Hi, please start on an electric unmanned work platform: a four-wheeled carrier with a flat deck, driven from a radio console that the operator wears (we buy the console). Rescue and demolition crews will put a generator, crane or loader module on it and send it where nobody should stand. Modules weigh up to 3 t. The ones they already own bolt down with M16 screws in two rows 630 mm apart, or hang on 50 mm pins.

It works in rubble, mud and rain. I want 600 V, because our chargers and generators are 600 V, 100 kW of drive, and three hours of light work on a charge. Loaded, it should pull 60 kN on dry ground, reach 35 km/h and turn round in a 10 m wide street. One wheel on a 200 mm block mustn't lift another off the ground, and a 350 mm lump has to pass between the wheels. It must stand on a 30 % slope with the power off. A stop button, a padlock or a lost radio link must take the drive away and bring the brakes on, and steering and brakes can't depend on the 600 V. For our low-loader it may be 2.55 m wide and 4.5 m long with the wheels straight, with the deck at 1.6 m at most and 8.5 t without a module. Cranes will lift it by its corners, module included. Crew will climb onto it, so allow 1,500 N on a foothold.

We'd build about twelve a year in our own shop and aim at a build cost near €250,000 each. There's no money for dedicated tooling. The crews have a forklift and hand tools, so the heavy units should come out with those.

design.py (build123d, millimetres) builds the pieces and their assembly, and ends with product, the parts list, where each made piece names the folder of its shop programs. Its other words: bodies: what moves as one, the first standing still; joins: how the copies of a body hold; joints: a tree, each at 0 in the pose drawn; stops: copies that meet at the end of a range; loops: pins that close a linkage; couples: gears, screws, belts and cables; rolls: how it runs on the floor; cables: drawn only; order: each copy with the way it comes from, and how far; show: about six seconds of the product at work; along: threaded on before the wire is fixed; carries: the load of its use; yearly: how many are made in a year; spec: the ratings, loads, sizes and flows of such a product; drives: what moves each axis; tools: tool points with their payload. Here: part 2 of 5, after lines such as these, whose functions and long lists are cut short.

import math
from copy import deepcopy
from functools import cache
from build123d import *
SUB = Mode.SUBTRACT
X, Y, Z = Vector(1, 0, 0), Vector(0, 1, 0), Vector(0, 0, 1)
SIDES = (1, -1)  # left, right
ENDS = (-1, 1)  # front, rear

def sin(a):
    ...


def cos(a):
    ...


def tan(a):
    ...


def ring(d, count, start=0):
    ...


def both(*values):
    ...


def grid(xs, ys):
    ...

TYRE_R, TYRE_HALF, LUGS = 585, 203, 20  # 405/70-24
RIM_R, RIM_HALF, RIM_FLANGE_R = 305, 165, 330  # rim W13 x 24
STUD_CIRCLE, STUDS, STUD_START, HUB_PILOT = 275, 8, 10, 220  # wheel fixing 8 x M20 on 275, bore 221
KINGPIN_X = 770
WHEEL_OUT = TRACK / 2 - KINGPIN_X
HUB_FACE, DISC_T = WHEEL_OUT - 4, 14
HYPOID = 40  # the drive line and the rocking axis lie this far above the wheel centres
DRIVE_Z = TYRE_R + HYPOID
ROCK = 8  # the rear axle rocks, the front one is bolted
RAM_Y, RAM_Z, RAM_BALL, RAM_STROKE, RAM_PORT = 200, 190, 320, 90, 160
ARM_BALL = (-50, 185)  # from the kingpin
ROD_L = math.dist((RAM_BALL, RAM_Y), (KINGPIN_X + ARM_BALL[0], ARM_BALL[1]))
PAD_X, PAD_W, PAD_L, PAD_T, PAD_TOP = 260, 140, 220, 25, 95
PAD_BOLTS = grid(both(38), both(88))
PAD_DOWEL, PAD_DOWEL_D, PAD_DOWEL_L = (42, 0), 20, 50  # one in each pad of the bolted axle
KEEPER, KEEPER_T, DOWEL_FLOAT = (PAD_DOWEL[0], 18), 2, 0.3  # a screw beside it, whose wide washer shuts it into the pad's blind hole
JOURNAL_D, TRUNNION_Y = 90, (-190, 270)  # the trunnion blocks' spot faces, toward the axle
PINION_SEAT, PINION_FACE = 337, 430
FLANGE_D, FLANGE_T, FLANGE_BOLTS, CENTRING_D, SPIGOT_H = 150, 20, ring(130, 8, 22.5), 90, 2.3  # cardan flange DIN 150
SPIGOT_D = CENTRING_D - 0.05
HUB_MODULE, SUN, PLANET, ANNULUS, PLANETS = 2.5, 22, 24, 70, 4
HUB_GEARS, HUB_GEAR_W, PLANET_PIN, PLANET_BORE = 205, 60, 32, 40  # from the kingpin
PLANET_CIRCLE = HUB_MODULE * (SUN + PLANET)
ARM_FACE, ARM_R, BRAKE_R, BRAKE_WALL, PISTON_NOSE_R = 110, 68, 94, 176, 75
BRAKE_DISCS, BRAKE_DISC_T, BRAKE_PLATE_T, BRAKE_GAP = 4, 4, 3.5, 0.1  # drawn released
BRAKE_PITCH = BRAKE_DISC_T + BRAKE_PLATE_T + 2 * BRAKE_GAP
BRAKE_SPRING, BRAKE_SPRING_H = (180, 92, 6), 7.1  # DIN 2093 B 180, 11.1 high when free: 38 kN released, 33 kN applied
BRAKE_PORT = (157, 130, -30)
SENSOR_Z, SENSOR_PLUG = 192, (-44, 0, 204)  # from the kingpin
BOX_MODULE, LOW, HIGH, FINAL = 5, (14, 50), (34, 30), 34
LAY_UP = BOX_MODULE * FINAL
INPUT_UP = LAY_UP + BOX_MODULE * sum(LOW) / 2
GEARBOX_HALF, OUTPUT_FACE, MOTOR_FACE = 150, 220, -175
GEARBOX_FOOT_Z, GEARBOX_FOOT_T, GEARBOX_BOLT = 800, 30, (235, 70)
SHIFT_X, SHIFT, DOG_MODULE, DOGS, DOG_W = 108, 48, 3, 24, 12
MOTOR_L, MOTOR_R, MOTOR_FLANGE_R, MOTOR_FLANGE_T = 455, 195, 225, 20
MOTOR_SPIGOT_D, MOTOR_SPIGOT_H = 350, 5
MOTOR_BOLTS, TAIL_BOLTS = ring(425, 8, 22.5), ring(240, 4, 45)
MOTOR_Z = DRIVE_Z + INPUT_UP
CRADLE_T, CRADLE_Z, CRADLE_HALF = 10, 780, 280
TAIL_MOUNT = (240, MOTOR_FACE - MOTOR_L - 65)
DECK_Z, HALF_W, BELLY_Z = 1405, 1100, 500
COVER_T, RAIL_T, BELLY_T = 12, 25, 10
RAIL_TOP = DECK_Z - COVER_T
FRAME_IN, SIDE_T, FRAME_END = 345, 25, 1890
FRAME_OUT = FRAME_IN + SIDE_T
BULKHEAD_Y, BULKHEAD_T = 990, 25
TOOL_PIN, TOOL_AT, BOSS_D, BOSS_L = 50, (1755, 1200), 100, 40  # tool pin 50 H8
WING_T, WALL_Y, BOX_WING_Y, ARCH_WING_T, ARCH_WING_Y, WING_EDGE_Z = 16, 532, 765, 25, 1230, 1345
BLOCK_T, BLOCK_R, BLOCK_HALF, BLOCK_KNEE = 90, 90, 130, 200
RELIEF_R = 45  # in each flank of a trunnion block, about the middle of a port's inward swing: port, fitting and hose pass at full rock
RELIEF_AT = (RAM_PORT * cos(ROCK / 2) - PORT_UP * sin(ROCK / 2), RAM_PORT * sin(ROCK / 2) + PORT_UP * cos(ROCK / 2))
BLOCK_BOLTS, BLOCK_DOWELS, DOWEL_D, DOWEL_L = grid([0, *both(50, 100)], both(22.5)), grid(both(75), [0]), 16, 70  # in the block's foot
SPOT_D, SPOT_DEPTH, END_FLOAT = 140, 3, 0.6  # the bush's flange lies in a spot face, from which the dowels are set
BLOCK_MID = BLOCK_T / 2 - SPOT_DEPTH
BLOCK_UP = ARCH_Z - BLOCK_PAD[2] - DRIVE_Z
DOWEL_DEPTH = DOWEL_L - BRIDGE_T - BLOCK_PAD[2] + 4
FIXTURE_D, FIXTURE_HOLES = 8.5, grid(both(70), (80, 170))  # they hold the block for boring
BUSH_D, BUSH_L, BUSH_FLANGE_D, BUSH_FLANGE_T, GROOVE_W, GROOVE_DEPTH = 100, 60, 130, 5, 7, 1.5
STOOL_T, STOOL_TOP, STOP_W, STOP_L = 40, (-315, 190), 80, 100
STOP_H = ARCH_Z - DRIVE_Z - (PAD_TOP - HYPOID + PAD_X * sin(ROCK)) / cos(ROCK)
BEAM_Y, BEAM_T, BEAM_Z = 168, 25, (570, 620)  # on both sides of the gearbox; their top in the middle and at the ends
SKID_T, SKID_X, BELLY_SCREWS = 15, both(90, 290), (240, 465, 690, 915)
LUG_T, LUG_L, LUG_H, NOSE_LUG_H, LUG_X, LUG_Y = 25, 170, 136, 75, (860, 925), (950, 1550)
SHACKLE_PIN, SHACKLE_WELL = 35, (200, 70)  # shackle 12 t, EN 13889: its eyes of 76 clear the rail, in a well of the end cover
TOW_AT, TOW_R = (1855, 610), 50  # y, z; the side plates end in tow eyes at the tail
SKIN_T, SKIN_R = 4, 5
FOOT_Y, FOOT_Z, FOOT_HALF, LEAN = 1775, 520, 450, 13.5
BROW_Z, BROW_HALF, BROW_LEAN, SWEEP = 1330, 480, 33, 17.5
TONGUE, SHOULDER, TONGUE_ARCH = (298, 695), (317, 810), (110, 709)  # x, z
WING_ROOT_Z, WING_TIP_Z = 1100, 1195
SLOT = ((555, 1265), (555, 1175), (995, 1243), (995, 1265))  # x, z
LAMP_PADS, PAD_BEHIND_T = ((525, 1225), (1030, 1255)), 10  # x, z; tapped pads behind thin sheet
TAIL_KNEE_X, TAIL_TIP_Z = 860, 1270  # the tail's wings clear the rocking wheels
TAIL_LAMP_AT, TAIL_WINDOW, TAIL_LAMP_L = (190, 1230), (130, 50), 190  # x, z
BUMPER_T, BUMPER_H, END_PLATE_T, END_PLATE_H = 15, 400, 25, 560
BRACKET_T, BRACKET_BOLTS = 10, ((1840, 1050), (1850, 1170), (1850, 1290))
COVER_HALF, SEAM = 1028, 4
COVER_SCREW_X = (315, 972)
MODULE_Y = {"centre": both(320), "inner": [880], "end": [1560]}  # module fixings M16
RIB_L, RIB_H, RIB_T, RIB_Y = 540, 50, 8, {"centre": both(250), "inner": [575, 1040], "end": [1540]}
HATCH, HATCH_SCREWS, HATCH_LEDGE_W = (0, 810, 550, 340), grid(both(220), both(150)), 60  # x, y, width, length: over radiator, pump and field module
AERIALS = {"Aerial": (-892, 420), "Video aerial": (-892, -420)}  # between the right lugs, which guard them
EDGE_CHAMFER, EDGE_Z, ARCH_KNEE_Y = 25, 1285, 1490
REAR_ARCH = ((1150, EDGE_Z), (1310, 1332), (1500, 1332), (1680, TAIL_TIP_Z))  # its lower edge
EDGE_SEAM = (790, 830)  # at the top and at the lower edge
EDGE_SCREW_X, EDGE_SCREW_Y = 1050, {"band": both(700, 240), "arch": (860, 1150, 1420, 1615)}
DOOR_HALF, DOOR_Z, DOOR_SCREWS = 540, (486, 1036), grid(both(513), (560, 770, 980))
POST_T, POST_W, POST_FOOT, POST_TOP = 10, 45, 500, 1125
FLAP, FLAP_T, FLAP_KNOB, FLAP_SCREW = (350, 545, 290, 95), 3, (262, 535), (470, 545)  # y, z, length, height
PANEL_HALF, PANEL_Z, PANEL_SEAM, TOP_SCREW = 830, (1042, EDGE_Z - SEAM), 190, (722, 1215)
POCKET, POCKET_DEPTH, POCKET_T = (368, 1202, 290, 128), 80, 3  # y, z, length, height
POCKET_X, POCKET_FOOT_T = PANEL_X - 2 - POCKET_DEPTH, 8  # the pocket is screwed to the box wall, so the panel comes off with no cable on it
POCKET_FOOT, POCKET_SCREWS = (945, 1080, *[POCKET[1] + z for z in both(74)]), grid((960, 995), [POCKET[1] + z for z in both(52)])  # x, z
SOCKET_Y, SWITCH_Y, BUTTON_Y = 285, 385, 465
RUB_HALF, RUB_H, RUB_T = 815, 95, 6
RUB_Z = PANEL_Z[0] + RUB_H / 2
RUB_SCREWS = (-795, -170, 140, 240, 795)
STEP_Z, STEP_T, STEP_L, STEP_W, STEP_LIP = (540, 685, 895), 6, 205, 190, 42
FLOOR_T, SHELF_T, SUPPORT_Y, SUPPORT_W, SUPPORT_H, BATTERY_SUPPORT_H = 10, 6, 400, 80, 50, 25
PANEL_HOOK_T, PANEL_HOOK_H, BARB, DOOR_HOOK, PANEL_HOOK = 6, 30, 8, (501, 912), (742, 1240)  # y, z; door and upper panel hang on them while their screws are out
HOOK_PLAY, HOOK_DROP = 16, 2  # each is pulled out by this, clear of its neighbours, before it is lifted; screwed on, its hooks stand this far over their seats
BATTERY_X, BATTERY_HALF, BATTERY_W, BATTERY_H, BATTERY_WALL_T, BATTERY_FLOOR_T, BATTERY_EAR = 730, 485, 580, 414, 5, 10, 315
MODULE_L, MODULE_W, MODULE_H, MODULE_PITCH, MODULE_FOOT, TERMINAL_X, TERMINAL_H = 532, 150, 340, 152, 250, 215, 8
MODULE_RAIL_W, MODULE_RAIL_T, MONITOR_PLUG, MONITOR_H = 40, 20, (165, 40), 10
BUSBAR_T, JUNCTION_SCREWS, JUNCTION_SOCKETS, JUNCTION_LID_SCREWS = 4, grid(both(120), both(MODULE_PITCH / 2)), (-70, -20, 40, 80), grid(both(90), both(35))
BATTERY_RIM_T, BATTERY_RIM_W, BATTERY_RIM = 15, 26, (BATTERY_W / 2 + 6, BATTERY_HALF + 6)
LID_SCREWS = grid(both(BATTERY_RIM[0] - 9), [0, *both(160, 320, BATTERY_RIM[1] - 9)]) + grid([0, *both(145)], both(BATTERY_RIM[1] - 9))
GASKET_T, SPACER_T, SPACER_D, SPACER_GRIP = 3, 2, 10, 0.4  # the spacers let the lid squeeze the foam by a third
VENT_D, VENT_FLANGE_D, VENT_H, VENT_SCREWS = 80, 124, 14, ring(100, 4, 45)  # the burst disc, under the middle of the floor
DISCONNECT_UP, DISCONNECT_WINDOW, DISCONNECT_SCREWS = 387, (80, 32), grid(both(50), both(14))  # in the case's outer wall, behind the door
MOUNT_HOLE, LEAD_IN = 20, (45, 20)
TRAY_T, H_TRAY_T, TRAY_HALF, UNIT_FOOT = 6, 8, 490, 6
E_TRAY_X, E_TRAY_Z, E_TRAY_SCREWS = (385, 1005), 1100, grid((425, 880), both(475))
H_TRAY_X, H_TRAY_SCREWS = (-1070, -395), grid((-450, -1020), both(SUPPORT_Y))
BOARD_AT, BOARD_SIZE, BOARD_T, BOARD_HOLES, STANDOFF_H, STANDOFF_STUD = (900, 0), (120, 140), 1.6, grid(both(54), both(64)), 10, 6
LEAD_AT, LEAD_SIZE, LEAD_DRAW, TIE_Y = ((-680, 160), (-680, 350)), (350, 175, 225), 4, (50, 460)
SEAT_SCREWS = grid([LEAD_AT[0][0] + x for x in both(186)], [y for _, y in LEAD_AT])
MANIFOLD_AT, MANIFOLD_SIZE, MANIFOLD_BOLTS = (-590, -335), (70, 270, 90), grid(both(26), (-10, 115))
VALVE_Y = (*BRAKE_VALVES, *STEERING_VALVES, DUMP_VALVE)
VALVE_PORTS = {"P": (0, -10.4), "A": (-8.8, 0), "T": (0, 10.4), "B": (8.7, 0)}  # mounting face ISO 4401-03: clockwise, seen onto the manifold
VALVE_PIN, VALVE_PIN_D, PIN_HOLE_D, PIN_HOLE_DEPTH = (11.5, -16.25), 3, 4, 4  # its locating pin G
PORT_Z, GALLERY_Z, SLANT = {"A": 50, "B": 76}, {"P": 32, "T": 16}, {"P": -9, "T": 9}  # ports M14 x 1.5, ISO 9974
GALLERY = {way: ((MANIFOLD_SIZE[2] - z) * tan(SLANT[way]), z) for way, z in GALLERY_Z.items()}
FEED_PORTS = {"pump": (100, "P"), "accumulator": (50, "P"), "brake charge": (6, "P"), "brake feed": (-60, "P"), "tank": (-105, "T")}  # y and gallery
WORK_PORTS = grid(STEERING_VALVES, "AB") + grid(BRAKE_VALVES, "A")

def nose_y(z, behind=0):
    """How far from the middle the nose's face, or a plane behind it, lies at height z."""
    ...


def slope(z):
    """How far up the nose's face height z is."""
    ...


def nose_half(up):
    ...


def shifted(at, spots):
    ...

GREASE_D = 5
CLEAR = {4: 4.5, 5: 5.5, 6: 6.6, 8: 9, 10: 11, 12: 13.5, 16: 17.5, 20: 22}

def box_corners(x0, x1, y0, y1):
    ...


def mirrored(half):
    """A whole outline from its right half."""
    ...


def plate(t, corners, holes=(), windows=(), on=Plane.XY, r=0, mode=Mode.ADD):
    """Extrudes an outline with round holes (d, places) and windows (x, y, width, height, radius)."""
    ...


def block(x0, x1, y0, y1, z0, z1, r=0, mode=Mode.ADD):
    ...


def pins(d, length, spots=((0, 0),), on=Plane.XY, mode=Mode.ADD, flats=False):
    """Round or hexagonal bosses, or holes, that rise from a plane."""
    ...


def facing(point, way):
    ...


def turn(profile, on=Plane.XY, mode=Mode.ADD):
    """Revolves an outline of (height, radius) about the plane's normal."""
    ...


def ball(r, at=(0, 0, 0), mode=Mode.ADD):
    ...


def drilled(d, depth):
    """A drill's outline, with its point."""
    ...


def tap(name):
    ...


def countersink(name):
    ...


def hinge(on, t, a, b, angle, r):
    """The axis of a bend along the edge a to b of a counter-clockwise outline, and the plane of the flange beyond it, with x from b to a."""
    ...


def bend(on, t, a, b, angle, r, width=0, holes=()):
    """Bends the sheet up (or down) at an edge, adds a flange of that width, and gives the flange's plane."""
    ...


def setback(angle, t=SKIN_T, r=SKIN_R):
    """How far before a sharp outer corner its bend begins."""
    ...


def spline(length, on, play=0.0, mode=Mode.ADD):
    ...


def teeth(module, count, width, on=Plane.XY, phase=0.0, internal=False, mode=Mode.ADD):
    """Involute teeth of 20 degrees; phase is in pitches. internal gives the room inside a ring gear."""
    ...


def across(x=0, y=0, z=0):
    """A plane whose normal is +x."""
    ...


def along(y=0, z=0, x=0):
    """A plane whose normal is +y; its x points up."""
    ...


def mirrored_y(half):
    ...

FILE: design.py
def make_rock_stop():
    with BuildPart() as part:
        half, rise = STOP_W / 2, STOP_W / 2 * tan(ROCK)
        plate(STOP_L, [(-half, -STOP_H - rise), (half, -STOP_H + rise), (half, 0), (-half, 0)], on=Plane.XZ.offset(-STOP_L / 2))
    return part.part


def make_tool_boss():
    with BuildPart() as part:
        bore, out = TOOL_PIN / 2, BOSS_D / 2
        turn([(0, bore), (0, out), (BOSS_L - 2, out), (BOSS_L, out - 2), (BOSS_L, bore + 1), (BOSS_L - 1, bore)])
    return part.part


def lug(height, pin):
    with BuildPart() as part:
        with BuildSketch() as outline:
            Polygon(*mirrored([(LUG_L / 2, 0), (LUG_L / 2, 0.5 * height), (52, height)]), align=None)
            fillet([v for v in outline.vertices() if v.Y > 1], 20)
            with Locations((0, height - pin)):
                Circle(pin / 2 + 0.5, mode=SUB)
        extrude(amount=LUG_T)
    return part.part


def make_deck_lug():
    return lug(LUG_H, TOOL_PIN)


def make_nose_lug():
    return lug(NOSE_LUG_H, SHACKLE_PIN)


def step(hand):
    with BuildPart() as part:
        r = 8
        back = STEP_T + r
        plate(STEP_T, [(-back, 0), (-back, STEP_L), (-back - 20, STEP_L), (-STEP_W, 0)])
        bend(Plane.XY, STEP_T, (-back, 0), (-back, STEP_L), -90, r, STEP_LIP - back)
        if hand < 0:
            mirror(about=Plane.XZ, mode=Mode.REPLACE)
    return part.part


def make_step():
    return step(1)


def make_counter_step():
    return step(-1)


# ---------------------------------------------------------------- Axle pivot and drive line
def block_outline(stock=0):
    with BuildSketch() as outline:
        with BuildLine():
            Polyline((-BLOCK_R, 0), (-BLOCK_HALF, BLOCK_KNEE), (-BLOCK_HALF, BLOCK_UP + stock), (BLOCK_HALF, BLOCK_UP + stock), (BLOCK_HALF, BLOCK_KNEE), (BLOCK_R, 0))
            ThreePointArc((BLOCK_R, 0), (0, -BLOCK_R), (-BLOCK_R, 0))
        make_face()
        with Locations(*grid(both(RELIEF_AT[0]), RELIEF_AT[1:])):
            Circle(RELIEF_R, mode=SUB)
    return outline.sketch


def make_trunnion_block():
    with BuildPart() as part:
        raw = Plane.XY.offset(-SPOT_DEPTH)
        extrude(raw * block_outline(), BLOCK_T, dir=Z)
        pins(SPOT_D, SPOT_DEPTH, on=raw, mode=SUB)
        turn([(0, 0), (0, BUSH_D / 2 + 1), (1, BUSH_D / 2), (BLOCK_T, BUSH_D / 2), (BLOCK_T, 0)], mode=SUB)
        pins(FIXTURE_D, BLOCK_T, FIXTURE_HOLES, raw, SUB)
        tap("Trunnion block")
        for x, z in BLOCK_DOWELS:
            turn(drilled(DOWEL_D, DOWEL_DEPTH), facing((x, BLOCK_UP, BLOCK_MID + z), -Y), SUB)
        pins(GREASE_D, BLOCK_R, on=along(-BLOCK_R, BUSH_L / 2), mode=SUB)
    return part.part


BUSH_BORE, BUSH_PRESS = JOURNAL_D + 0.25, 0.1  # the bore closes by about the press


def make_trunnion_bush():
    with BuildPart() as part:
        bore, out, flange = BUSH_BORE / 2, (BUSH_D + BUSH_PRESS) / 2, BUSH_FLANGE_D / 2
        turn([(-BUSH_FLANGE_T, bore + 1), (-BUSH_FLANGE_T, flange), (0, flange), (0, out), (BUSH_L - 2, out), (BUSH_L, out - 1), (BUSH_L, bore + 1), (BUSH_L - 1, bore), (1 - BUSH_FLANGE_T, bore)])
        turn(box_corners((BUSH_L - GROOVE_W) / 2, (BUSH_L + GROOVE_W) / 2, out - GROOVE_DEPTH, flange), mode=SUB)  # grease finds the hole however the bush is turned
        pins(GREASE_D, BLOCK_R, on=along(-BLOCK_R, BUSH_L / 2), mode=SUB)
    return part.part


FLANGE_L, FLANGE_HUB_D, NUT_ROOM_D, NUT_ROOM, SPLINE_PLAY = PINION_FACE - PINION_SEAT, 90, 72, 22, 0.04


def make_pinion_flange():
    with BuildPart() as part:
        hub, out, room, back = FLANGE_HUB_D / 2, FLANGE_D / 2, NUT_ROOM_D / 2, FLANGE_L - FLANGE_T
        spigot, end = SPIGOT_D / 2, FLANGE_L + SPIGOT_H
        turn([(0, 0), (0, hub - 1), (1, hub), (back, hub), (back, out), (FLANGE_L - 1, out), (FLANGE_L, out - 1), (FLANGE_L, spigot), (end - 0.5, spigot), (end, spigot - 0.5), (end, room),
              (FLANGE_L - NUT_ROOM, room), (FLANGE_L - NUT_ROOM, 0)])
        spline(FLANGE_L, Plane.XY, SPLINE_PLAY, SUB)
        tap("Pinion flange")
    return part.part


def make_motor_cradle():
    with BuildPart() as part:
        r = 16
        low, foot = CRADLE_Z - MOTOR_Z + CRADLE_T + r, MOTOR_FACE - MOTOR_L - TAIL_MOUNT[1] - CRADLE_T - r
        plate(CRADLE_T, mirrored([(CRADLE_HALF, low), (CRADLE_HALF, low + 50), (110, 120)]), [(150, [(0, 0)]), (CLEAR[12], TAIL_BOLTS)])
        bend(Plane.XY, CRADLE_T, (-CRADLE_HALF, low), (CRADLE_HALF, low), 90, r, foot + 40, [(CLEAR[12], grid([CRADLE_HALF + x for x in both(TAIL_MOUNT[0])], [foot]))])
    return part.part


def make_belly_plate():
    with BuildPart() as part:
        plate(BELLY_T, box_corners(-FRAME_OUT - 6, FRAME_OUT + 6, BEAM_Y + BEAM_T + SEAM, BULKHEAD_Y), [(10, grid(both(150), (260, 900)))], r=10)  # the holes drain the bay
        countersink("Belly plate")
    return part.part


def make_skid_plate():
    """It lies under the two beams, 15 under the gearbox."""
    with BuildPart() as part:
        plate(SKID_T, box_corners(*both(FRAME_OUT + 6, BEAM_Y + BEAM_T + 12)), r=10)
        countersink("Skid plate")
    return part.part


# ---------------------------------------------------------------- Nose and tail
NOSE = Plane((0, -FOOT_Y, FOOT_Z), x_dir=X, z_dir=(0, -cos(LEAN), -sin(LEAN)))
NOSE_BACK = NOSE.offset(-SKIN_T)
BROW_UP = slope(BROW_Z) - setback(LEAN + BROW_LEAN)
BROW_W = (DECK_Z - BROW_Z) / cos(BROW_LEAN) - setback(LEAN + BROW_LEAN)
CREASE = [(nose_half(up) - setback(SWEEP), up) for up in (slope(WING_ROOT_Z), BROW_UP)]
WING = hinge(NOSE_BACK, SKIN_T, *CREASE, -SWEEP, SKIN_R)[1]


def on_plane(plane, x, z):
    """The point of a plane that lies at x and z of the vehicle."""
    o, n = plane.origin, plane.z_dir
    return Vector(x, o.Y - ((x - o.X) * n.X + (z - o.Z) * n.Z) / n.Y, z)


def spot(plane, x, z):
    return tuple(plane.to_local_coords(on_plane(plane, x, z)))[:2]


WING_TIP_X = HALF_W - 1


def end_panel(wing_edge, slot=(), windows=()):
    """The middle plate with both wings and the three brow facets, in one blank."""
    mitre = BROW_W * sin(BROW_LEAN) * tan(SWEEP / 2)  # the mitres are welded shut and ground; they are drawn open
    shoulder = slope(SHOULDER[1])
    with BuildPart() as part:
        plate(SKIN_T, [(0, slope(TONGUE_ARCH[1])), (TONGUE_ARCH[0], slope(TONGUE_ARCH[1])), (TONGUE[0], slope(TONGUE[1])), (SHOULDER[0], shoulder), (nose_half(shoulder), shoulder), *CREASE, (0, BROW_UP)], windows=windows)
        wing = bend(Plane.XY, SKIN_T, *CREASE, -SWEEP, SKIN_R)
        knee = spot(WING, WING_TIP_X, WING.origin.Z)
        with BuildSketch(wing) as outline:
            Polygon((0, 0), (math.dist(*CREASE), 0), *[spot(WING, *p) for p in wing_edge], knee, align=None)
            if slot:
                with BuildSketch(mode=SUB) as opening:
                    Polygon(*[spot(WING, *p) for p in slot], align=None)
                    fillet(opening.vertices(), 9)
        extrude(amount=SKIN_T, dir=wing.z_dir)
        brow = bend(wing, SKIN_T, knee, (0, 0), -LEAN - BROW_LEAN, SKIN_R)
        length = math.hypot(*knee)
        plate(SKIN_T, [(0, 0), (length, 0), (length + 5, 0.6 * BROW_W), (length - 13, BROW_W), (mitre, BROW_W)], on=brow)
        mirror(about=Plane.YZ)
        half = CREASE[1][0]
        brow = bend(Plane.XY, SKIN_T, (half, BROW_UP), (-half, BROW_UP), -LEAN - BROW_LEAN, SKIN_R)
        plate(SKIN_T, [(0, 0), (2 * half, 0), (2 * half - mitre, BROW_W), (mitre, BROW_W)], on=brow)
    return part.part


def make_nose():
    return end_panel([(WING_TIP_X, WING_TIP_Z)], SLOT)


def make_tail():
    return end_panel(grid((TAIL_KNEE_X, WING_TIP_X), [TAIL_TIP_Z]), windows=[(TAIL_LAMP_AT[0], slope(TAIL_LAMP_AT[1]), *TAIL_WINDOW, 9)])


def make_nose_bracket():
    low, high, back = 1015, 1320, 1815
    with BuildPart() as part:
        plate(BRACKET_T, [(back, low), (nose_y(low, SKIN_T), low), (nose_y(high, SKIN_T), high), (back, high)], [(CLEAR[12], BRACKET_BOLTS)])
    return part.part


def make_tail_bracket():
    return make_nose_bracket()


def pad_behind(name):
    with BuildPart() as part:
        plate(PAD_BEHIND_T, box_corners(*both(14, 25)), r=4)
        tap(name)
    return part.part


def make_lamp_pad():
    return pad_behind("Lamp pad")


def make_tail_pad():
    return make_lamp_pad()


def make_flap_pad():
    return pad_behind("Flap pad")


def bumper(name, slots=()):
    with BuildPart() as part:
        plate(BUMPER_T, mirrored([(FOOT_HALF, 0), (nose_half(BUMPER_H), BUMPER_H)]), windows=slots, r=8)
        countersink(name)
        tap(name)
    return part.part


def make_bumper_plate():
    return bumper("Bumper plate")


def make_rear_bumper_plate():  # the tow eyes pass through it
    return bumper("Rear bumper plate", [(x, slope(TOW_AT[1]), SIDE_T + 4, 2 * TOW_R + 24, 2) for x in both(FRAME_IN + SIDE_T / 2)])


# ---------------------------------------------------------------- Deck
def cover(name, corners, lugs=(), holes=(), windows=()):
    key = name.split()[0].lower()
    with BuildPart() as part:
        plate(COVER_T, corners, [(CLEAR[16], grid(both(COVER_SCREW_X[0]), MODULE_Y[key])), *holes], [*[(x, y, LUG_T + 18, LUG_L + 20, 8) for x, y in grid(both(*LUG_X), lugs)], *windows])
        countersink(name)
        tap(name)
    return part.part


def make_centre_cover():
    return cover("Centre cover", box_corners(-COVER_HALF, COVER_HALF, SEAM / 2 - WALL_Y, WALL_Y - SEAM / 2), holes=[(20.5, AERIALS.values())])


def make_inner_cover():
    return cover("Inner cover", box_corners(-COVER_HALF, COVER_HALF, WALL_Y + SEAM / 2, ARCH_WING_Y - SEAM / 2), LUG_Y[:1], windows=[(*HATCH, 20)])


def make_end_cover():
    front = nose_y(BROW_Z) - (DECK_Z - BROW_Z) * tan(BROW_LEAN) - 8
    corner = BROW_HALF - 10
    wells = [(x, LUG_Y[1], *SHACKLE_WELL, 8) for x in both(sum(LUG_X) / 2)]
    return cover("End cover", mirrored([(COVER_HALF, ARCH_WING_Y + SEAM / 2), (COVER_HALF, front - (COVER_HALF - corner) * tan(SWEEP + 0.5)), (corner, front)]), LUG_Y[1:], windows=wells)


def make_cover_rib():
    with BuildPart() as part:
        plate(RIB_T, mirrored([(RIB_L / 2 - 40, -RIB_H), (RIB_L / 2, -15), (RIB_L / 2, 0)]))
    return part.part


def make_hatch():
    with BuildPart() as part:
        plate(COVER_T, box_corners(*both((HATCH[2] - SEAM) / 2, (HATCH[3] - SEAM) / 2)), r=20 - SEAM / 2)
        countersink("Hatch")
        tap("Hatch")
    return part.part


def make_hatch_ledge():
    edge = HATCH[3] / 2 + 22
    with BuildPart() as part:
        plate(COVER_T, box_corners(*both(HATCH[2] / 2 + 8), edge - HATCH_LEDGE_W, edge), r=5)
        tap("Hatch ledge")
    return part.part


EDGE_TOP = RAIL_TOP + SKIN_T - EDGE_CHAMFER - setback(45)


def deck_edge(lower, y0, y1, screws):
    """An upright skirt, a chamfer and a flange that lies on the edge rail."""
    facet = EDGE_CHAMFER * math.sqrt(2) - 2 * setback(45)
    start = HALF_W - EDGE_CHAMFER - setback(45)
    plate(SKIN_T, [*lower, (y1, EDGE_TOP), (y0, EDGE_TOP)])
    chamfered = bend(Plane.XY, SKIN_T, (y1, EDGE_TOP), (y0, EDGE_TOP), -45, SKIN_R, facet)
    bend(chamfered, SKIN_T, (y1 - y0, facet), (0, facet), -45, SKIN_R, start - COVER_HALF - 2, [(CLEAR[8], [(y - y0, start - EDGE_SCREW_X) for y in screws])])


def make_side_band():
    top, low = EDGE_SEAM[0] - SEAM / 2, EDGE_SEAM[1] - SEAM / 2
    with BuildPart() as part:
        deck_edge([(-low, EDGE_Z), (low, EDGE_Z)], -top, top, EDGE_SCREW_Y["band"])
    return part.part


def wheel_arch(hand, edge, tip_z):
    tip = [(-on_plane(WING, HALF_W, z).Y - 1, z) for z in (tip_z, BROW_Z)]
    end = tip[1][0] - (RAIL_TOP + SKIN_T - BROW_Z) * tan(BROW_LEAN) + EDGE_CHAMFER * tan(SWEEP) - 3
    with BuildPart() as part:
        deck_edge([(EDGE_SEAM[1] + SEAM / 2, EDGE_Z), *edge, *tip, (tip[1][0] - 25, BROW_Z + 35), (end, BROW_Z + 35)], EDGE_SEAM[0] + SEAM / 2, end, EDGE_SCREW_Y["arch"])
        if hand < 0:
            mirror(about=Plane.YZ, mode=Mode.REPLACE)
    return part.part


def make_left_front_arch():
    return wheel_arch(-1, [(ARCH_KNEE_Y, EDGE_Z)], WING_TIP_Z)


def make_right_front_arch():
    return wheel_arch(1, [(ARCH_KNEE_Y, EDGE_Z)], WING_TIP_Z)


def make_left_rear_arch():
    return wheel_arch(1, REAR_ARCH, TAIL_TIP_Z)


def make_right_rear_arch():
    return wheel_arch(-1, REAR_ARCH, TAIL_TIP_Z)


# ---------------------------------------------------------------- Side panels
def make_door():
    low = DOOR_Z[0] + setback(90)
    with BuildPart() as part:
        plate(SKIN_T, box_corners(-DOOR_HALF, DOOR_HALF, low, DOOR_Z[1]), [(CLEAR[8], [*DOOR_SCREWS, FLAP_KNOB, FLAP_SCREW])], [(FLAP[0] + 15, FLAP[1] + 5, 150, 50, 10)])
        bend(Plane.XY, SKIN_T, (-DOOR_HALF, low), (DOOR_HALF, low), -90, SKIN_R, 30)
    return part.part


def make_drain_flap():
    y, z, length, height = FLAP
    with BuildPart() as part:
        plate(FLAP_T, box_corners(y - length / 2, y + length / 2, z - height / 2, z + height / 2), [(CLEAR[8], [FLAP_KNOB, FLAP_SCREW])], r=6)
    return part.part


def make_panel_hook():
    throat = POST_T + HOOK_PLAY
    tip = throat + 9
    with BuildPart() as part:
        plate(PANEL_HOOK_T, [(0, 0), (0, PANEL_HOOK_H), (-POST_T, PANEL_HOOK_H), (-tip, PANEL_HOOK_H / 2), (-tip, -BARB), (-throat, -BARB), (-throat, 0)])
    return part.part


POST_Y = abs(DOOR_SCREWS[0][0])
RUB_HOLES = [*RUB_SCREWS, *both(POST_Y)]


def make_long_panel():
    with BuildPart() as part:
        plate(SKIN_T, box_corners(-PANEL_HALF, PANEL_SEAM - 1, *PANEL_Z), [(CLEAR[8], [(-TOP_SCREW[0], TOP_SCREW[1]), *[(y, RUB_Z) for y in RUB_HOLES if y < PANEL_SEAM]])], r=4)
    return part.part

def make_short_panel():
    with BuildPart() as part:
        plate(SKIN_T, box_corners(PANEL_SEAM + 1, PANEL_HALF, *PANEL_Z), [(CLEAR[8], [TOP_SCREW, *[(y, RUB_Z) for y in RUB_HOLES if y > PANEL_SEAM]])], [(*POCKET, 10)], r=4)
    return part.part


def make_pocket():
    back = POCKET_T + SKIN_R
    w, h = POCKET[2] / 2 - SKIN_R, POCKET[3] / 2 - SKIN_R
    corners = box_corners(-w, w, -h, h)
    with BuildPart() as part:
        plate(POCKET_T, corners, [(22.3, [(y - POCKET[0], 0) for y in (SWITCH_Y, BUTTON_Y)]), (61, [(SOCKET_Y - POCKET[0], 0)])])  # switch and stop button 22 mm, IEC 60947-5-1
        for a, b in zip(corners, corners[1:] + corners[:1]):  # the corners are welded shut; they are drawn open
            bend(Plane.XY, POCKET_T, a, b, 90, SKIN_R, POCKET_DEPTH - back)
    return part.part


def make_pocket_foot():
    with BuildPart() as part:
        plate(POCKET_FOOT_T, box_corners(*POCKET_FOOT), r=6)
        tap("Pocket foot")
    return part.part


def make_rub_rail():
    with BuildPart() as part:
        plate(RUB_T, box_corners(-RUB_HALF, RUB_HALF, -RUB_H / 2, RUB_H / 2), [(CLEAR[8], grid(RUB_HOLES, [0]))], r=5)
    return part.part


# ---------------------------------------------------------------- Battery case, trays and manifold
def make_battery_floor():
    """Its inner corners are cut back: they lead it in between the door posts."""
    half, ear, end = BATTERY_W / 2 + 8, BATTERY_EAR + 30, BATTERY_HALF + 6
    waist = [(ear, 60 - SUPPORT_Y), (half, 110 - SUPPORT_Y), (half, SUPPORT_Y - 110), (ear, SUPPORT_Y - 60)]
    with BuildPart() as part:
        plate(BATTERY_FLOOR_T, [(ear, -end), *waist, (ear, end), (LEAD_IN[0] - ear, end), (-ear, end - LEAD_IN[1]), *[(-x, -y) for x, y in waist], (-ear, LEAD_IN[1] - end), (LEAD_IN[0] - ear, -end)],
              [(MOUNT_HOLE, grid(both(BATTERY_EAR), both(SUPPORT_Y))), (VENT_D, [(0, 0)]), (CLEAR[6], VENT_SCREWS)], r=10)
        tap("Battery floor")
    return part.part


def case_wall(holes=(), windows=()):
    """One long and one short side of the case."""
    corner = setback(90, BATTERY_WALL_T)
    end = BATTERY_HALF - corner
    with BuildPart() as part:
        plate(BATTERY_WALL_T, box_corners(BATTERY_WALL_T - BATTERY_HALF, end, 0, BATTERY_H), holes, windows)
        bend(Plane.XY, BATTERY_WALL_T, (end, 0), (end, BATTERY_H), -90, SKIN_R, BATTERY_W - corner)
    return part.part


def make_battery_wall():
    return case_wall()


def make_disconnect_wall():
    return case_wall([(CLEAR[6], shifted((0, DISCONNECT_UP), DISCONNECT_SCREWS))], [(0, DISCONNECT_UP, *DISCONNECT_WINDOW, 4)])


def make_module_rail():
    with BuildPart() as part:
        block(*both(MODULE_RAIL_W / 2, 3 * MODULE_PITCH), 0, MODULE_RAIL_T)
        tap("Module rail")
    return part.part


RIM_OUTLINE, RIM_OPENING = box_corners(*both(*BATTERY_RIM)), (0, 0, *[2 * (half - BATTERY_RIM_W) for half in BATTERY_RIM], 6)


def make_battery_rim():
    with BuildPart() as part:
        plate(BATTERY_RIM_T, RIM_OUTLINE, windows=[RIM_OPENING], r=6)
        tap("Battery rim")
    return part.part


def make_lid_gasket():
    """Drawn free, like the socket gasket."""
    with BuildPart() as part:
        plate(GASKET_T, RIM_OUTLINE, [(SPACER_D - SPACER_GRIP, LID_SCREWS)], [RIM_OPENING], r=6)
    return part.part


def make_socket_gasket():
    with BuildPart() as part:
        plate(GASKET_T, box_corners(*both(104, 50)), [(31, grid(JUNCTION_SOCKETS, [0])), (SPACER_D - SPACER_GRIP, JUNCTION_LID_SCREWS)], r=6)
    return part.part


def make_battery_lid():
    with BuildPart() as part:
        plate(SKIN_T, RIM_OUTLINE, [(34, grid(JUNCTION_SOCKETS, [0])), (7, LID_SCREWS + JUNCTION_LID_SCREWS)], r=6)
    return part.part


def make_busbar():
    with BuildPart() as part:
        plate(BUSBAR_T, box_corners(-16, 16, -MODULE_PITCH / 2 - 16, MODULE_PITCH / 2 + 16), [(CLEAR[8], grid([0], both(MODULE_PITCH / 2)))], r=5)
    return part.part


def tray(name, t, edges, holes, windows=()):
    r, lip = t + 2, 4 * t
    x0, x1 = edges[0] + t + r, edges[1] - t - r
    with BuildPart() as part:
        plate(t, box_corners(x0, x1, -TRAY_HALF, TRAY_HALF), holes, windows)
        bend(Plane.XY, t, (x1, -TRAY_HALF), (x1, TRAY_HALF), 90, r, lip)
        bend(Plane.XY, t, (x0, TRAY_HALF), (x0, -TRAY_HALF), 90, r, lip)
        tap(name)
    return part.part


def make_electronics_tray():
    return tray("Electronics tray", TRAY_T, E_TRAY_X, [(CLEAR[8], E_TRAY_SCREWS)], [(BATTERY_X + 5, 0, 200, 60, 20)])


def make_hydraulic_tray():
    return tray("Hydraulic tray", H_TRAY_T, H_TRAY_X, [(CLEAR[10], H_TRAY_SCREWS), (CLEAR[8], shifted(MANIFOLD_AT, MANIFOLD_BOLTS))])


def make_battery_seat():
    (x, near), (_, far) = LEAD_AT
    with BuildPart() as part:
        plate(TRAY_T, box_corners(x - 200, x + 200, near - 100, far + 100), [(CLEAR[6], SEAT_SCREWS)], [(*at, LEAD_SIZE[0] - 2 * LEAD_DRAW + 1, LEAD_SIZE[1] - 2 * LEAD_DRAW + 1, 8) for at in LEAD_AT], r=10)
    return part.part


def make_battery_strap():
    with BuildPart() as part:
        plate(TRAY_T, box_corners(-20, 20, TIE_Y[0] - 16, TIE_Y[1] + 16), [(CLEAR[8], grid([0], TIE_Y))], r=6)
    return part.part


def make_stop_board():
    with BuildPart() as part:
        plate(BOARD_T, box_corners(*both(BOARD_SIZE[0] / 2, BOARD_SIZE[1] / 2)), [(4.3, BOARD_HOLES)])
    return part.part


GALLERY_D, PORT_D, GALLERY_L, BRAKE_GALLERY_L = 12, 7, 140, 100
MANIFOLD_TOP, MANIFOLD_HALF = MANIFOLD_SIZE[2], Vector(MANIFOLD_SIZE) / 2
# The manifold's passages: diameter, mouth, way in, depth. A wall parts the pressure gallery: the brakes have the front end, behind their accumulator's check valve
PASSAGES = [(GALLERY_D, Vector(x, e * MANIFOLD_HALF.Y, z), -e * Y, BRAKE_GALLERY_L if (way, e) == ("P", -1) else GALLERY_L) for way, (x, z) in GALLERY.items() for e in ENDS]
PASSAGES += [(PORT_D, Vector(-MANIFOLD_HALF.X, y, GALLERY_Z[way]), X, MANIFOLD_HALF.X + GALLERY[way][0]) for y, way in FEED_PORTS.values()]
PASSAGES += [(PORT_D, Vector(MANIFOLD_HALF.X, y, PORT_Z[way]), -X, MANIFOLD_HALF.X - VALVE_PORTS[way][0]) for y, way in WORK_PORTS]
PASSAGES += [(PORT_D, Vector(VALVE_PORTS[way][0], y, MANIFOLD_TOP), -Z, MANIFOLD_TOP - PORT_Z[way]) for y, way in WORK_PORTS]
PASSAGES += [(PIN_HOLE_D, Vector(VALVE_PIN[0], y + VALVE_PIN[1], MANIFOLD_TOP), -Z, PIN_HOLE_DEPTH) for y in VALVE_Y]
SLANTED = [(PORT_D, Vector(0, y + VALVE_PORTS[way][1], MANIFOLD_TOP), Vector(sin(a), 0, -cos(a)), round((MANIFOLD_TOP - GALLERY_Z[way]) / cos(a))) for y in VALVE_Y for way, a in SLANT.items()]


def make_manifold():
    with BuildPart() as part:
        block(*both(MANIFOLD_HALF.X, MANIFOLD_HALF.Y), 0, MANIFOLD_TOP)
        tap("Manifold")
        for d, at, way, depth in PASSAGES:
            turn(drilled(d, depth), facing(at, way), SUB)
        for d, at, way, depth in SLANTED:
            turn(drilled(d, depth + 1), facing(at - way, way), SUB)
    return part.part


# ---------------------------------------------------------------- Wheel, bought complete; its axis is x, the outside toward +x
SHOULDER_LUG = [(86, -40), (106, -62), (225, -50), (225, 52), (90, 60)]  # at its root: across and round the tyre
CENTRE_BLOCK = [(1, -26), (20, -66), (81, -86), (81, 48), (54, 78), (2, 86)]


def make_tyre():
    crown = [(TYRE_HALF - 2, 470), (TYRE_HALF + 1, 474), (TYRE_HALF - 1, 486), (TYRE_HALF - 10, 490), (165, 524), (83, 555)]  # kerb rib, shoulder
    bead = [(RIM_HALF, RIM_R), (RIM_HALF, RIM_FLANGE_R + 1), (RIM_HALF + 15, RIM_FLANGE_R + 5)]
    lugs = []
    for root, foot, face in ((SHOULDER_LUG, 484, [(70, TYRE_R - 1), (184, TYRE_R - 14), (TYRE_HALF - 5, 500), (180, 480), (70, 480)]), (CENTRE_BLOCK, 540, [(-10, TYRE_R), (90, TYRE_R), (90, 480), (-10, 480)])):
        with BuildPart() as lug:
            with BuildSketch(Plane.XY.offset(foot)):
                Polygon(*root, align=None)
            extrude(amount=TYRE_R + 2 - foot, taper=7)
            turn(face, across(), Mode.INTERSECT)
        lugs.append(lug.part)
    pitch = 360 / LUGS
    with BuildPart() as part:
        with BuildSketch(Plane.XZ):
            with BuildLine():
                Polyline((0, RIM_R), *bead)
                ThreePointArc(bead[-1], (TYRE_HALF - 3, 405), crown[0])
                Polyline(*crown, (0, crown[-1][1]), (0, RIM_R))
            make_face()
            mirror(about=Plane.YZ)
        revolve(axis=Axis.X)
        turn(mirrored([(RIM_HALF - 30, RIM_R - 5), (RIM_HALF - 26, 335), (180, 405), (178, 460), (148, 500), (78, 528)]), Plane((0, 0, 0), x_dir=Z, z_dir=X), SUB)
        add([deepcopy(lug).rotate(Axis.Z, side).rotate(Axis.X, (k + start) * pitch + 3) for k in range(LUGS) for lug, side, start in ((lugs[0], 0, 0), (lugs[1], 0, 0.25), (lugs[0], 180, 0.5), (lugs[1], 180, 0.75))], clean=False)
    return part.part


def make_rim():
    edge, face = RIM_HALF + 12, HUB_FACE - WHEEL_OUT
    with BuildPart() as part:
        turn([(edge, RIM_FLANGE_R), (edge, 313), (169, 298), (130, 296), (120, 280), (94, 276), (72, 250), (-10, 250), (-35, 283), (-115, 290), (-130, 297), (-169, 298), (-edge, 313), (-edge, RIM_FLANGE_R),
              (-RIM_HALF, RIM_FLANGE_R), (-RIM_HALF, RIM_R), (-128, RIM_R), (-112, 297), (-31, 290), (-6, 257), (68, 257), (90, 283), (115, 287), (126, RIM_R), (RIM_HALF, RIM_R), (RIM_HALF, RIM_FLANGE_R)], across())
        turn([(face, HUB_PILOT / 2 + 0.5), (face + DISC_T, HUB_PILOT / 2 + 0.5), (face + DISC_T, 182), (48, 252), (34, 252), (face, 186)], across())
        pins(23, DISC_T, ring(STUD_CIRCLE, STUDS, STUD_START), across(face), SUB)
        valve = facing((104, 280 * cos(-28), 280 * sin(-28)), (1, -0.6 * cos(-28), -0.6 * sin(-28)))
        turn([(0, 0), (0, 9), (18, 9), (18, 5), (42, 5), (42, 6), (54, 6), (54, 0)], valve)
    return part.part


# ---------------------------------------------------------------- Steering drive axle, bought; x runs along it, +y is the pinion's side
def make_axle_centre():
    inner, outer = TRUNNION_Y[1] - BUSH_FLANGE_T - END_FLOAT / 2, TRUNNION_Y[0] + BUSH_FLANGE_T + END_FLOAT / 2
    end, journal = PINION_SEAT - 2, JOURNAL_D / 2
    with BuildPart() as part:
        turn([(-110, 0), (-110, 122), (-80, 140), (80, 140), (110, 122), (110, 0)], across())
        turn([(TRUNNION_Y[0] - 65, 0), (TRUNNION_Y[0] - 65, journal - 1), (TRUNNION_Y[0] - 64, journal), (outer, journal), (outer, 65), (-90, 76), (90, 76), (inner, 65), (inner, journal), (end - 1, journal), (end, journal - 1), (end, 0)], along(0, HYPOID))
        block(-60, 60, RAM_Y - 35, RAM_Y + 35, HYPOID + 30, RAM_Z - 30, 8)  # the ram's saddle
        pins(96, 140, on=across(-70, RAM_Y, RAM_Z), mode=SUB)
        pins(24, 26, on=Plane.XY.offset(135), flats=True)  # breather
        turn([(-110, 0), (-110, 48), (-105, 48), (-105, 55), (-76, 55), (-76, 128), (76, 128), (76, 55), (105, 55), (105, 48), (110, 48), (110, 0)], across(), SUB)
        turn([(60, 0), (60, 52), (124, 52), (124, 50), (151, 50), (151, 44), (225, 44), (225, 50), (252, 50), (252, 27), (end - 10, 27), (end - 10, 32.5), (end, 32.5), (end, 0)], along(0, HYPOID), SUB)
    return part.part


BRAKE_PACK = BRAKE_DISCS * BRAKE_PITCH + BRAKE_PLATE_T
OIL_ROOM = (BRAKE_PORT[0] - 1, BRAKE_PORT[0] + 1)  # between the cylinder's ring and the piston's head: 38 bar release the brake


def brake_tabs(length, on, play=0.0, mode=Mode.ADD):
    """The plates' tabs, and the grooves that take their torque."""
    with BuildSketch(on) as section:
        with PolarLocations(BRAKE_R - 2, 6):
            Rectangle(12 + play, 16 + play)
    extrude(section.sketch, length, dir=on.z_dir, mode=mode)


def make_axle_arm():
    yoke = KINGPIN_X - 115
    with BuildPart() as part:
        turn([(ARM_FACE, 0), (ARM_FACE, 122), (124, 122), (124, 104), (BRAKE_WALL + 10, 104), (202, ARM_R), (yoke - 40, ARM_R), (yoke + 5, 70), (yoke + 5, 0)], across())
        x, y, z = BRAKE_PORT
        pins(24, 2 * y, on=along(-y, z, x), flats=True)
        pins(6, 2 * y, on=along(-y, z, x), mode=SUB)
        pins(17, 8, ring(226, 12, 15), across(124), flats=True)
        plate(PAD_T, box_corners(PAD_X - PAD_W / 2, PAD_X + PAD_W / 2, -PAD_L / 2, PAD_L / 2), [(CLEAR[20], shifted((PAD_X, 0), PAD_BOLTS))], on=Plane.XY.offset(PAD_TOP - PAD_T), r=15)
        block(PAD_X - 60, PAD_X + 60, -50, 50, 0, PAD_TOP - PAD_T, 10)
        with BuildSketch(Plane.XY.offset(-118)):
            with BuildLine():
                Polyline((KINGPIN_X, 45), (yoke, 62), (yoke, -62), (KINGPIN_X, -45))
                ThreePointArc((KINGPIN_X, -45), (KINGPIN_X + 45, 0), (KINGPIN_X, 45))
            make_face()
        extrude(amount=236, dir=Z)
        block(yoke + 40, KINGPIN_X + 50, -70, 70, -62, 62, mode=SUB)
        pins(50, 240, [(KINGPIN_X, 0)], Plane.XY.offset(-120), SUB)
        turn([(ARM_FACE, 0), (ARM_FACE, BRAKE_R), (BRAKE_WALL, BRAKE_R), (BRAKE_WALL, 42), (yoke - 10, 42), (yoke - 10, 20.1), (yoke + 28, 20.1), (yoke + 28, 30), (yoke + 40, 30), (yoke + 40, 0)], across(), SUB)
        brake_tabs(BRAKE_PACK + 1, across(ARM_FACE), 0.2, SUB)
        pins(PAD_DOWEL_D, PAD_DOWEL_L, shifted((PAD_X, 0), [PAD_DOWEL]), Plane.XY.offset(PAD_TOP + PAD_T - PAD_DOWEL_L - DOWEL_FLOAT), SUB)
    return part.part


def race(bore, out, width, taper, inner):
    mid = (bore + out) / 4 + (out - bore) / 8
    gap, edge = (-0.05, bore / 2) if inner else (0.05, out / 2)
    with BuildPart() as part:
        turn([(0, edge), (width, edge), (width, mid - taper + gap), (0, mid + taper + gap)])
    return part.part


def washer(bore, out, t):
    with BuildPart() as part:
        turn([(0, bore / 2), (0, out / 2), (t, out / 2), (t, bore / 2)])
    return part.part


def lip_seal(bore, out, width):
    """Drawn free: the lip is 1 tight on its shaft."""
    with BuildPart() as part:
        turn([(0, bore / 2 + 2), (0, out / 2), (width, out / 2), (width, out / 2 - 2), (3, out / 2 - 2), (3, bore / 2 + 5), (width - 1, bore / 2 + 4), (width - 3, bore / 2 - 1)])
    return part.part


def make_wheel_bearing_cone():  # 32018
    return race(90, 140, 32, 3, True)


def make_wheel_bearing_cup():
    return race(90, 140, 32, 3, False)


def make_pinion_bearing_cone():  # 30309
    return race(45, 100, 27, 3, True)


def make_pinion_bearing_cup():
    return race(45, 100, 27, 3, False)


def make_cage_bearing_cone():  # 32014
    return race(70, 110, 25, 2, True)


def make_cage_bearing_cup():
    return race(70, 110, 25, 2, False)


def make_hub_seal():
    return lip_seal(110, 140, 10)


def make_pinion_seal():
    return lip_seal(45, 65, 10)


def make_shaft_seal():
    return lip_seal(40, 60, 12)


def make_pinion():
    nut = PINION_FACE - NUT_ROOM
    with BuildPart() as part:
        turn([(80, 0), (80, 34), (118, 48), (124, 44), (124, 22.5), (PINION_SEAT, 22.5), (PINION_SEAT, 15), (PINION_FACE - 3, 15), (PINION_FACE - 3, 0)], along())
        spline(nut - PINION_SEAT - 2, along(PINION_SEAT))
    return part.part


CROWN_FACE, CROWN_BOLTS = (-36, -48), ring(154, 10)


def make_crown_wheel():
    with BuildPart() as part:
        turn([(-72, 66), (-72, 124), (CROWN_FACE[1], 124), (CROWN_FACE[0], 88), (-56, 88), (-56, 66)], across())
        pins(12, 16, CROWN_BOLTS, across(-72), SUB)
    return part.part


def make_differential_cage():
    with BuildPart() as part:
        turn([(-105, 35), (-80, 35), (-80, 42), (-72, 42), (-72, 66), (-56, 66), (-56, 86), (-46, 86), (-46, 66), (30, 66), (60, 52), (80, 42), (80, 35), (105, 35), (105, 20), (46, 20), (46, 42), (25, 56), (-25, 56), (-46, 42), (-46, 20), (-105, 20)], across())
        pins(20, 124, on=Plane.XY.offset(-62))  # cross pin
        pins(12, 16, CROWN_BOLTS, across(-72))  # fitted bolts
    return part.part


def make_side_gear():
    with BuildPart() as part:
        turn([(18, 0), (18, 24), (32, 41), (46, 36), (46, 0)], across())
        spline(28, across(18), mode=SUB)
    return part.part


def make_spider_gear():
    with BuildPart() as part:
        turn([(24, 10), (24, 17.5), (41, 31.5), (48, 26), (48, 10)])
    return part.part


def make_half_shaft():
    with BuildPart() as part:
        turn([(46, 0), (46, 20), (KINGPIN_X, 20), (KINGPIN_X, 0)], across())
        spline(28, across(18))
        spline(30, across(113))
        ball(37, (KINGPIN_X, 0, 0))  # the constant-velocity joint's race and balls
    return part.part


def make_brake_disc():
    with BuildPart() as part:
        add(washer(40.1, 180, BRAKE_DISC_T))
        spline(BRAKE_DISC_T, Plane.XY, 0.1, SUB)
    return part.part


def make_brake_plate():
    with BuildPart() as part:
        add(washer(110, 180, BRAKE_PLATE_T))
        brake_tabs(BRAKE_PLATE_T, Plane.XY)
    return part.part


def make_brake_cylinder():
    """Its sleeve stands on the axle's centre, round the plates."""
    inner = ARM_FACE + BRAKE_PACK + 2
    with BuildPart() as part:
        turn([(ARM_FACE, 90.5), (ARM_FACE, BRAKE_R), (OIL_ROOM[0], BRAKE_R), (OIL_ROOM[0], PISTON_NOSE_R), (inner, PISTON_NOSE_R), (inner, 90.5)], across())
        brake_tabs(BRAKE_PACK + 1, across(ARM_FACE), 0.2, SUB)
    return part.part


def make_brake_piston():  # its seals are left out
    nose, head = ARM_FACE + BRAKE_PACK, BRAKE_WALL - BRAKE_SPRING_H
    with BuildPart() as part:
        turn([(nose, 42), (nose, PISTON_NOSE_R - 0.05), (OIL_ROOM[1], PISTON_NOSE_R - 0.05), (OIL_ROOM[1], BRAKE_R - 0.05), (head, BRAKE_R - 0.05), (head, 42)], across())
    return part.part


def make_brake_spring():
    """As it sits, between the piston and the arm's wall."""
    out, bore, t = BRAKE_SPRING
    with BuildPart() as part:
        turn([(0, bore / 2), (0, bore / 2 + 1), (BRAKE_SPRING_H - t, out / 2), (BRAKE_SPRING_H, out / 2), (BRAKE_SPRING_H, out / 2 - 1), (t, bore / 2)])
    return part.part


def make_kingpin_bush():
    with BuildPart() as part:
        turn([(64, 20.05), (64, 25), (118, 25), (118, 42), (119.9, 42), (119.9, 20.05)])
    return part.part


def make_kingpin():
    with BuildPart() as part:
        turn([(66, 0), (66, 19), (67, 20), (155, 20), (155, 46), (167, 46), (167, 0)])
        pins(17, 7, ring(72, 4, 45), Plane.XY.offset(167), flats=True)
    return part.part


def make_sensor_bracket():
    """It stands on the beam's yoke and reaches over the kingpin."""
    with BuildPart() as part:
        block(-112, -96, -15, 15, 118, SENSOR_Z - 6)
        plate(6, mirrored_y([(-112, 15), (-24, 26), (26, 26)]), [(14, [(0, 0)])], on=Plane.XY.offset(SENSOR_Z - 6))
    return part.part


def make_angle_sensor():
    with BuildPart() as part:
        turn([(0, 5.05), (0, 24), (20, 24), (24, 20), (24, 0), (10.1, 0), (10.1, 5.05)], Plane.XY.offset(SENSOR_Z))
        pins(16, 24, on=across(*SENSOR_PLUG))
    return part.part


def make_sensor_rotor():
    """Fast on the kingpin's cap."""
    with BuildPart() as part:
        turn([(167, 0), (167, 14), (175, 14), (175, 5), (SENSOR_Z + 10, 5), (SENSOR_Z + 10, 0)])
    return part.part


def knuckle(hand):
    """The kingpin's axis is z, the spindle points to +x."""
    with BuildPart() as part:
        with BuildSketch(Plane.XY.offset(-155)):
            with BuildLine():
                Polyline((0, -48), (84, -66), (84, 66), (0, 48))
                ThreePointArc((0, 48), (-48, 0), (0, -48))
            make_face()
        extrude(amount=310, dir=Z)
        block(-60, 62, -80, 80, -120, 120, mode=SUB)
        turn([(62, 0), (62, 96), (84, 96), (84, 55), (96, 55), (96, 45), (HUB_GEARS - 3, 45), (HUB_GEARS - 3, 0)], across())
        with BuildSketch(Plane.XY.offset(125)):
            SlotCenterPoint((ARM_BALL[0] / 2, hand * ARM_BALL[1] / 2), (0, 0), 58)
        extrude(amount=30, dir=Z)
        pins(24, RAM_Z - 155, [(ARM_BALL[0], hand * ARM_BALL[1])], Plane.XY.offset(155))
        ball(18, (ARM_BALL[0], hand * ARM_BALL[1], RAM_Z))
        pins(40, 320, on=Plane.XY.offset(-160), mode=SUB)
        turn([(60, 0), (60, 20.1), (110, 20.1), (110, 25), (205, 25), (205, 0)], across(), SUB)
    return part.part


def make_knuckle():
    return knuckle(1)


def make_counter_knuckle():
    return knuckle(-1)


def make_sun_shaft():
    with BuildPart() as part:
        ball(52)
        block(-60, -11, -60, 60, -60, 60, mode=SUB)
        turn([(30, 0), (30, 34), (61.5, 28), (61.5, 20), (HUB_GEARS, 20), (HUB_GEARS, 0)], across())
        ball(37.1, mode=SUB)
        teeth(HUB_MODULE, SUN, HUB_GEAR_W, across(HUB_GEARS))
    return part.part


def make_ring_gear():
    with BuildPart() as part:
        turn([(192, 45), (192, 55), (195, 55), (195, 92), (200, 99), (HUB_GEARS + HUB_GEAR_W, 99), (HUB_GEARS + HUB_GEAR_W, 45)], across())
        teeth(HUB_MODULE, ANNULUS, HUB_GEAR_W + 3, across(HUB_GEARS - 3), 0.5, True, SUB)
    return part.part


def make_planet():
    with BuildPart() as part:
        teeth(HUB_MODULE, PLANET, HUB_GEAR_W, across(HUB_GEARS), 0.5)
        pins(PLANET_BORE, HUB_GEAR_W, on=across(HUB_GEARS), mode=SUB)
    return part.part


def make_needle_cage():
    return washer(PLANET_PIN, PLANET_BORE - 0.1, HUB_GEAR_W)


def make_planet_carrier():
    out, near, far = HUB_PILOT / 2, HUB_GEARS - 0.2, HUB_GEARS + HUB_GEAR_W + 0.2
    with BuildPart() as part:
        turn([(HUB_FACE, 101), (HUB_FACE, out), (272, out), (284, out - 12), (284, 50), (288, 46), (288, 0), (far + 0.3, 0), (far + 0.3, 11), (far + 3, 14), (far + 3, 101)], across())
        for at in ring(PLANET_CIRCLE, PLANETS):
            turn([(near - 2, 0), (near - 2, 23), (near, 23), (near, PLANET_PIN / 2), (far, PLANET_PIN / 2), (far, 23), (far + 4, 23), (far + 4, 0)], across(0, *at))
        pins(22, 6, ring(150, 1, 60), across(284), flats=True)  # fill and drain plug
    return part.part


STUD_END = HUB_FACE + DISC_T + 30


def make_hub():
    with BuildPart() as part:
        turn([(86, 70), (86, 88), (140, 94), (HUB_FACE - 20, 110), (HUB_FACE - 20, 165), (HUB_FACE, 165), (HUB_FACE, 101), (188, 101), (192, 90), (192, 70), (160, 70), (160, 65), (128, 65), (128, 70)], across())
        pins(20, STUD_END - HUB_FACE, ring(STUD_CIRCLE, STUDS, STUD_START), across(HUB_FACE))
    return part.part


def make_ram_barrel():
    room = RAM_STROKE + 25
    with BuildPart() as part:
        turn([(-180, 22.55), (-180, 44), (-176, 52), (-135, 52), (-135, 48), (135, 48), (135, 52), (176, 52), (180, 44), (180, 22.55), (room, 22.55), (room, 40), (-room, 40), (-room, 22.55)], across())
        for s in SIDES:
            pins(24, 26, on=along(44, 0, s * RAM_PORT), flats=True)
    return part.part


def make_ram_rod():
    with BuildPart() as part:
        half = [(0, 39.9), (25, 39.9), (25, 22.5), (RAM_BALL - 42, 22.5), (RAM_BALL - 32, 11), (RAM_BALL, 11), (RAM_BALL, 0)]
        turn(mirrored(half), across())
        for s in SIDES:
            ball(20, (s * RAM_BALL, 0, 0))
    return part.part


def make_track_rod():
    with BuildPart() as part:
        turn([(-10, 0), (-10, 30), (28, 30), (42, 16), (ROD_L - 130, 16), (ROD_L - 130, 20), (ROD_L - 20, 20), (ROD_L - 20, 0)], across())
        pins(40, 14, on=across(ROD_L - 144), flats=True)  # lock nut
        turn([(-12, 0), (-12, 28), (20, 28), (26, 20), (26, 0)], Plane((ROD_L, 0, 0)))
        ball(20.05, mode=SUB)
        ball(18.05, (ROD_L, 0, 0), SUB)
    return part.part


# ---------------------------------------------------------------- Gearbox, motor and cardan shafts, bought; y runs along them
def gear_case(less, y0, y1, mode=Mode.ADD):
    rounds = ((0, 110 - less), (LAY_UP, 146 - less), (INPUT_UP, 110 - less))
    with BuildSketch(along(y0)) as section:
        for up, r in rounds:
            with Locations((up, 0)):
                Circle(r)
        for (a, ra), (b, rb) in zip(rounds, rounds[1:]):
            lean = (ra - rb) / (b - a)
            Polygon(*mirrored_y([(up + r * lean, r * math.sqrt(1 - lean ** 2)) for up, r in ((a, ra), (b, rb))]), align=None)
    extrude(section.sketch, y1 - y0, dir=Y, mode=mode)


def gearbox_half(e):
    span = lambda a, b: sorted((e * a, e * b))
    foot = GEARBOX_FOOT_Z - DRIVE_Z
    with BuildPart() as part:
        gear_case(0, *span(0, GEARBOX_HALF))
        plate(GEARBOX_FOOT_T, box_corners(-270, 270, *span(0, 110)), [(CLEAR[20], grid(both(GEARBOX_BOLT[0]), [e * GEARBOX_BOLT[1]]))], on=Plane.XY.offset(foot))
        plate(16, mirrored([(265, foot + GEARBOX_FOOT_T), (100, foot + 170)]), on=Plane.XZ.offset(-e * 16 if e > 0 else 0))  # rib
        for up in (0, LAY_UP, INPUT_UP):
            pins(130, 12, on=along(min(span(GEARBOX_HALF, GEARBOX_HALF + 12)), up))
        if e < 0:
            pins(2 * MOTOR_FLANGE_R, -GEARBOX_HALF - MOTOR_FACE, on=along(MOTOR_FACE, INPUT_UP))
            pins(12, -GEARBOX_HALF - MOTOR_FACE, MOTOR_BOLTS, along(MOTOR_FACE, INPUT_UP), SUB)
            pins(76, 30, on=along(MOTOR_FACE, INPUT_UP), mode=SUB)
            pins(MOTOR_SPIGOT_D, MOTOR_SPIGOT_H + 1, on=along(MOTOR_FACE, INPUT_UP), mode=SUB)
        else:
            pins(18.1, 40, on=along(115, LAY_UP, SHIFT_X), mode=SUB)
            pins(24, 20, [(0, 70)], Plane.XY.offset(INPUT_UP + 106), flats=True)  # breather
        gear_case(14, *span(-1, 120), SUB)
        pins(100, 29, [(up, 0) for up in (0, LAY_UP, INPUT_UP)], along(min(span(118, 147))), SUB)
        pins(65, 20, on=along(min(span(145, 165))), mode=SUB)
    return part.part


def make_gearbox_front():
    return gearbox_half(-1)


def make_gearbox_rear():
    return gearbox_half(1)


LOW_Y, HIGH_Y, FINAL_Y = (-116, 50), (15, 40), (62, 54)  # where each pair of gears begins, and its width
LOW_DOGS, HIGH_DOGS = sum(LOW_Y), HIGH_Y[0] - DOG_W  # both wheels run free on the layshaft; the sleeve locks one of them to its toothed hub
SLEEVE_Y, SLEEVE_L, FORK_T = LOW_DOGS + 0.5, 32, 10
FORK_Y = SLEEVE_Y + (SLEEVE_L - FORK_T) / 2


def make_input_shaft():
    with BuildPart() as part:
        turn([(-172, 0), (-172, 22.5), (-120, 22.5), (-120, 27), (120, 27), (120, 22.5), (146, 22.5), (146, 0)], along())
        spline(55, along(-227))
        teeth(BOX_MODULE, LOW[0], LOW_Y[1], along(LOW_Y[0]))
        teeth(BOX_MODULE, HIGH[0], HIGH_Y[1], along(HIGH_Y[0]))
    return part.part


def make_layshaft():  # its hub and collars are drawn in one with it
    shoulder, hub, seat, collar = LOW_Y[0] - 0.1, LOW_DOGS + DOG_W + 0.1, HIGH_DOGS - 0.1, sum(HIGH_Y) + 0.1
    with BuildPart() as part:
        turn([(-146, 0), (-146, 22.5), (-120, 22.5), (-120, 34), (shoulder, 34), (shoulder, 28), (seat, 28), (seat, 25), (collar, 25), (collar, 34), (FINAL_Y[0], 34), (FINAL_Y[0], 28), (120, 28), (120, 22.5), (146, 22.5), (146, 0)], along())
        teeth(BOX_MODULE, FINAL, FINAL_Y[1], along(FINAL_Y[0]), 0.5)
        teeth(DOG_MODULE, DOGS, seat - hub, along(hub))
    return part.part


def make_low_wheel():
    with BuildPart() as part:
        teeth(BOX_MODULE, LOW[1], LOW_Y[1], along(LOW_Y[0]), 0.5)
        teeth(DOG_MODULE, DOGS, DOG_W, along(LOW_DOGS))
        pins(56.1, LOW_Y[1] + DOG_W, on=along(LOW_Y[0]), mode=SUB)
    return part.part
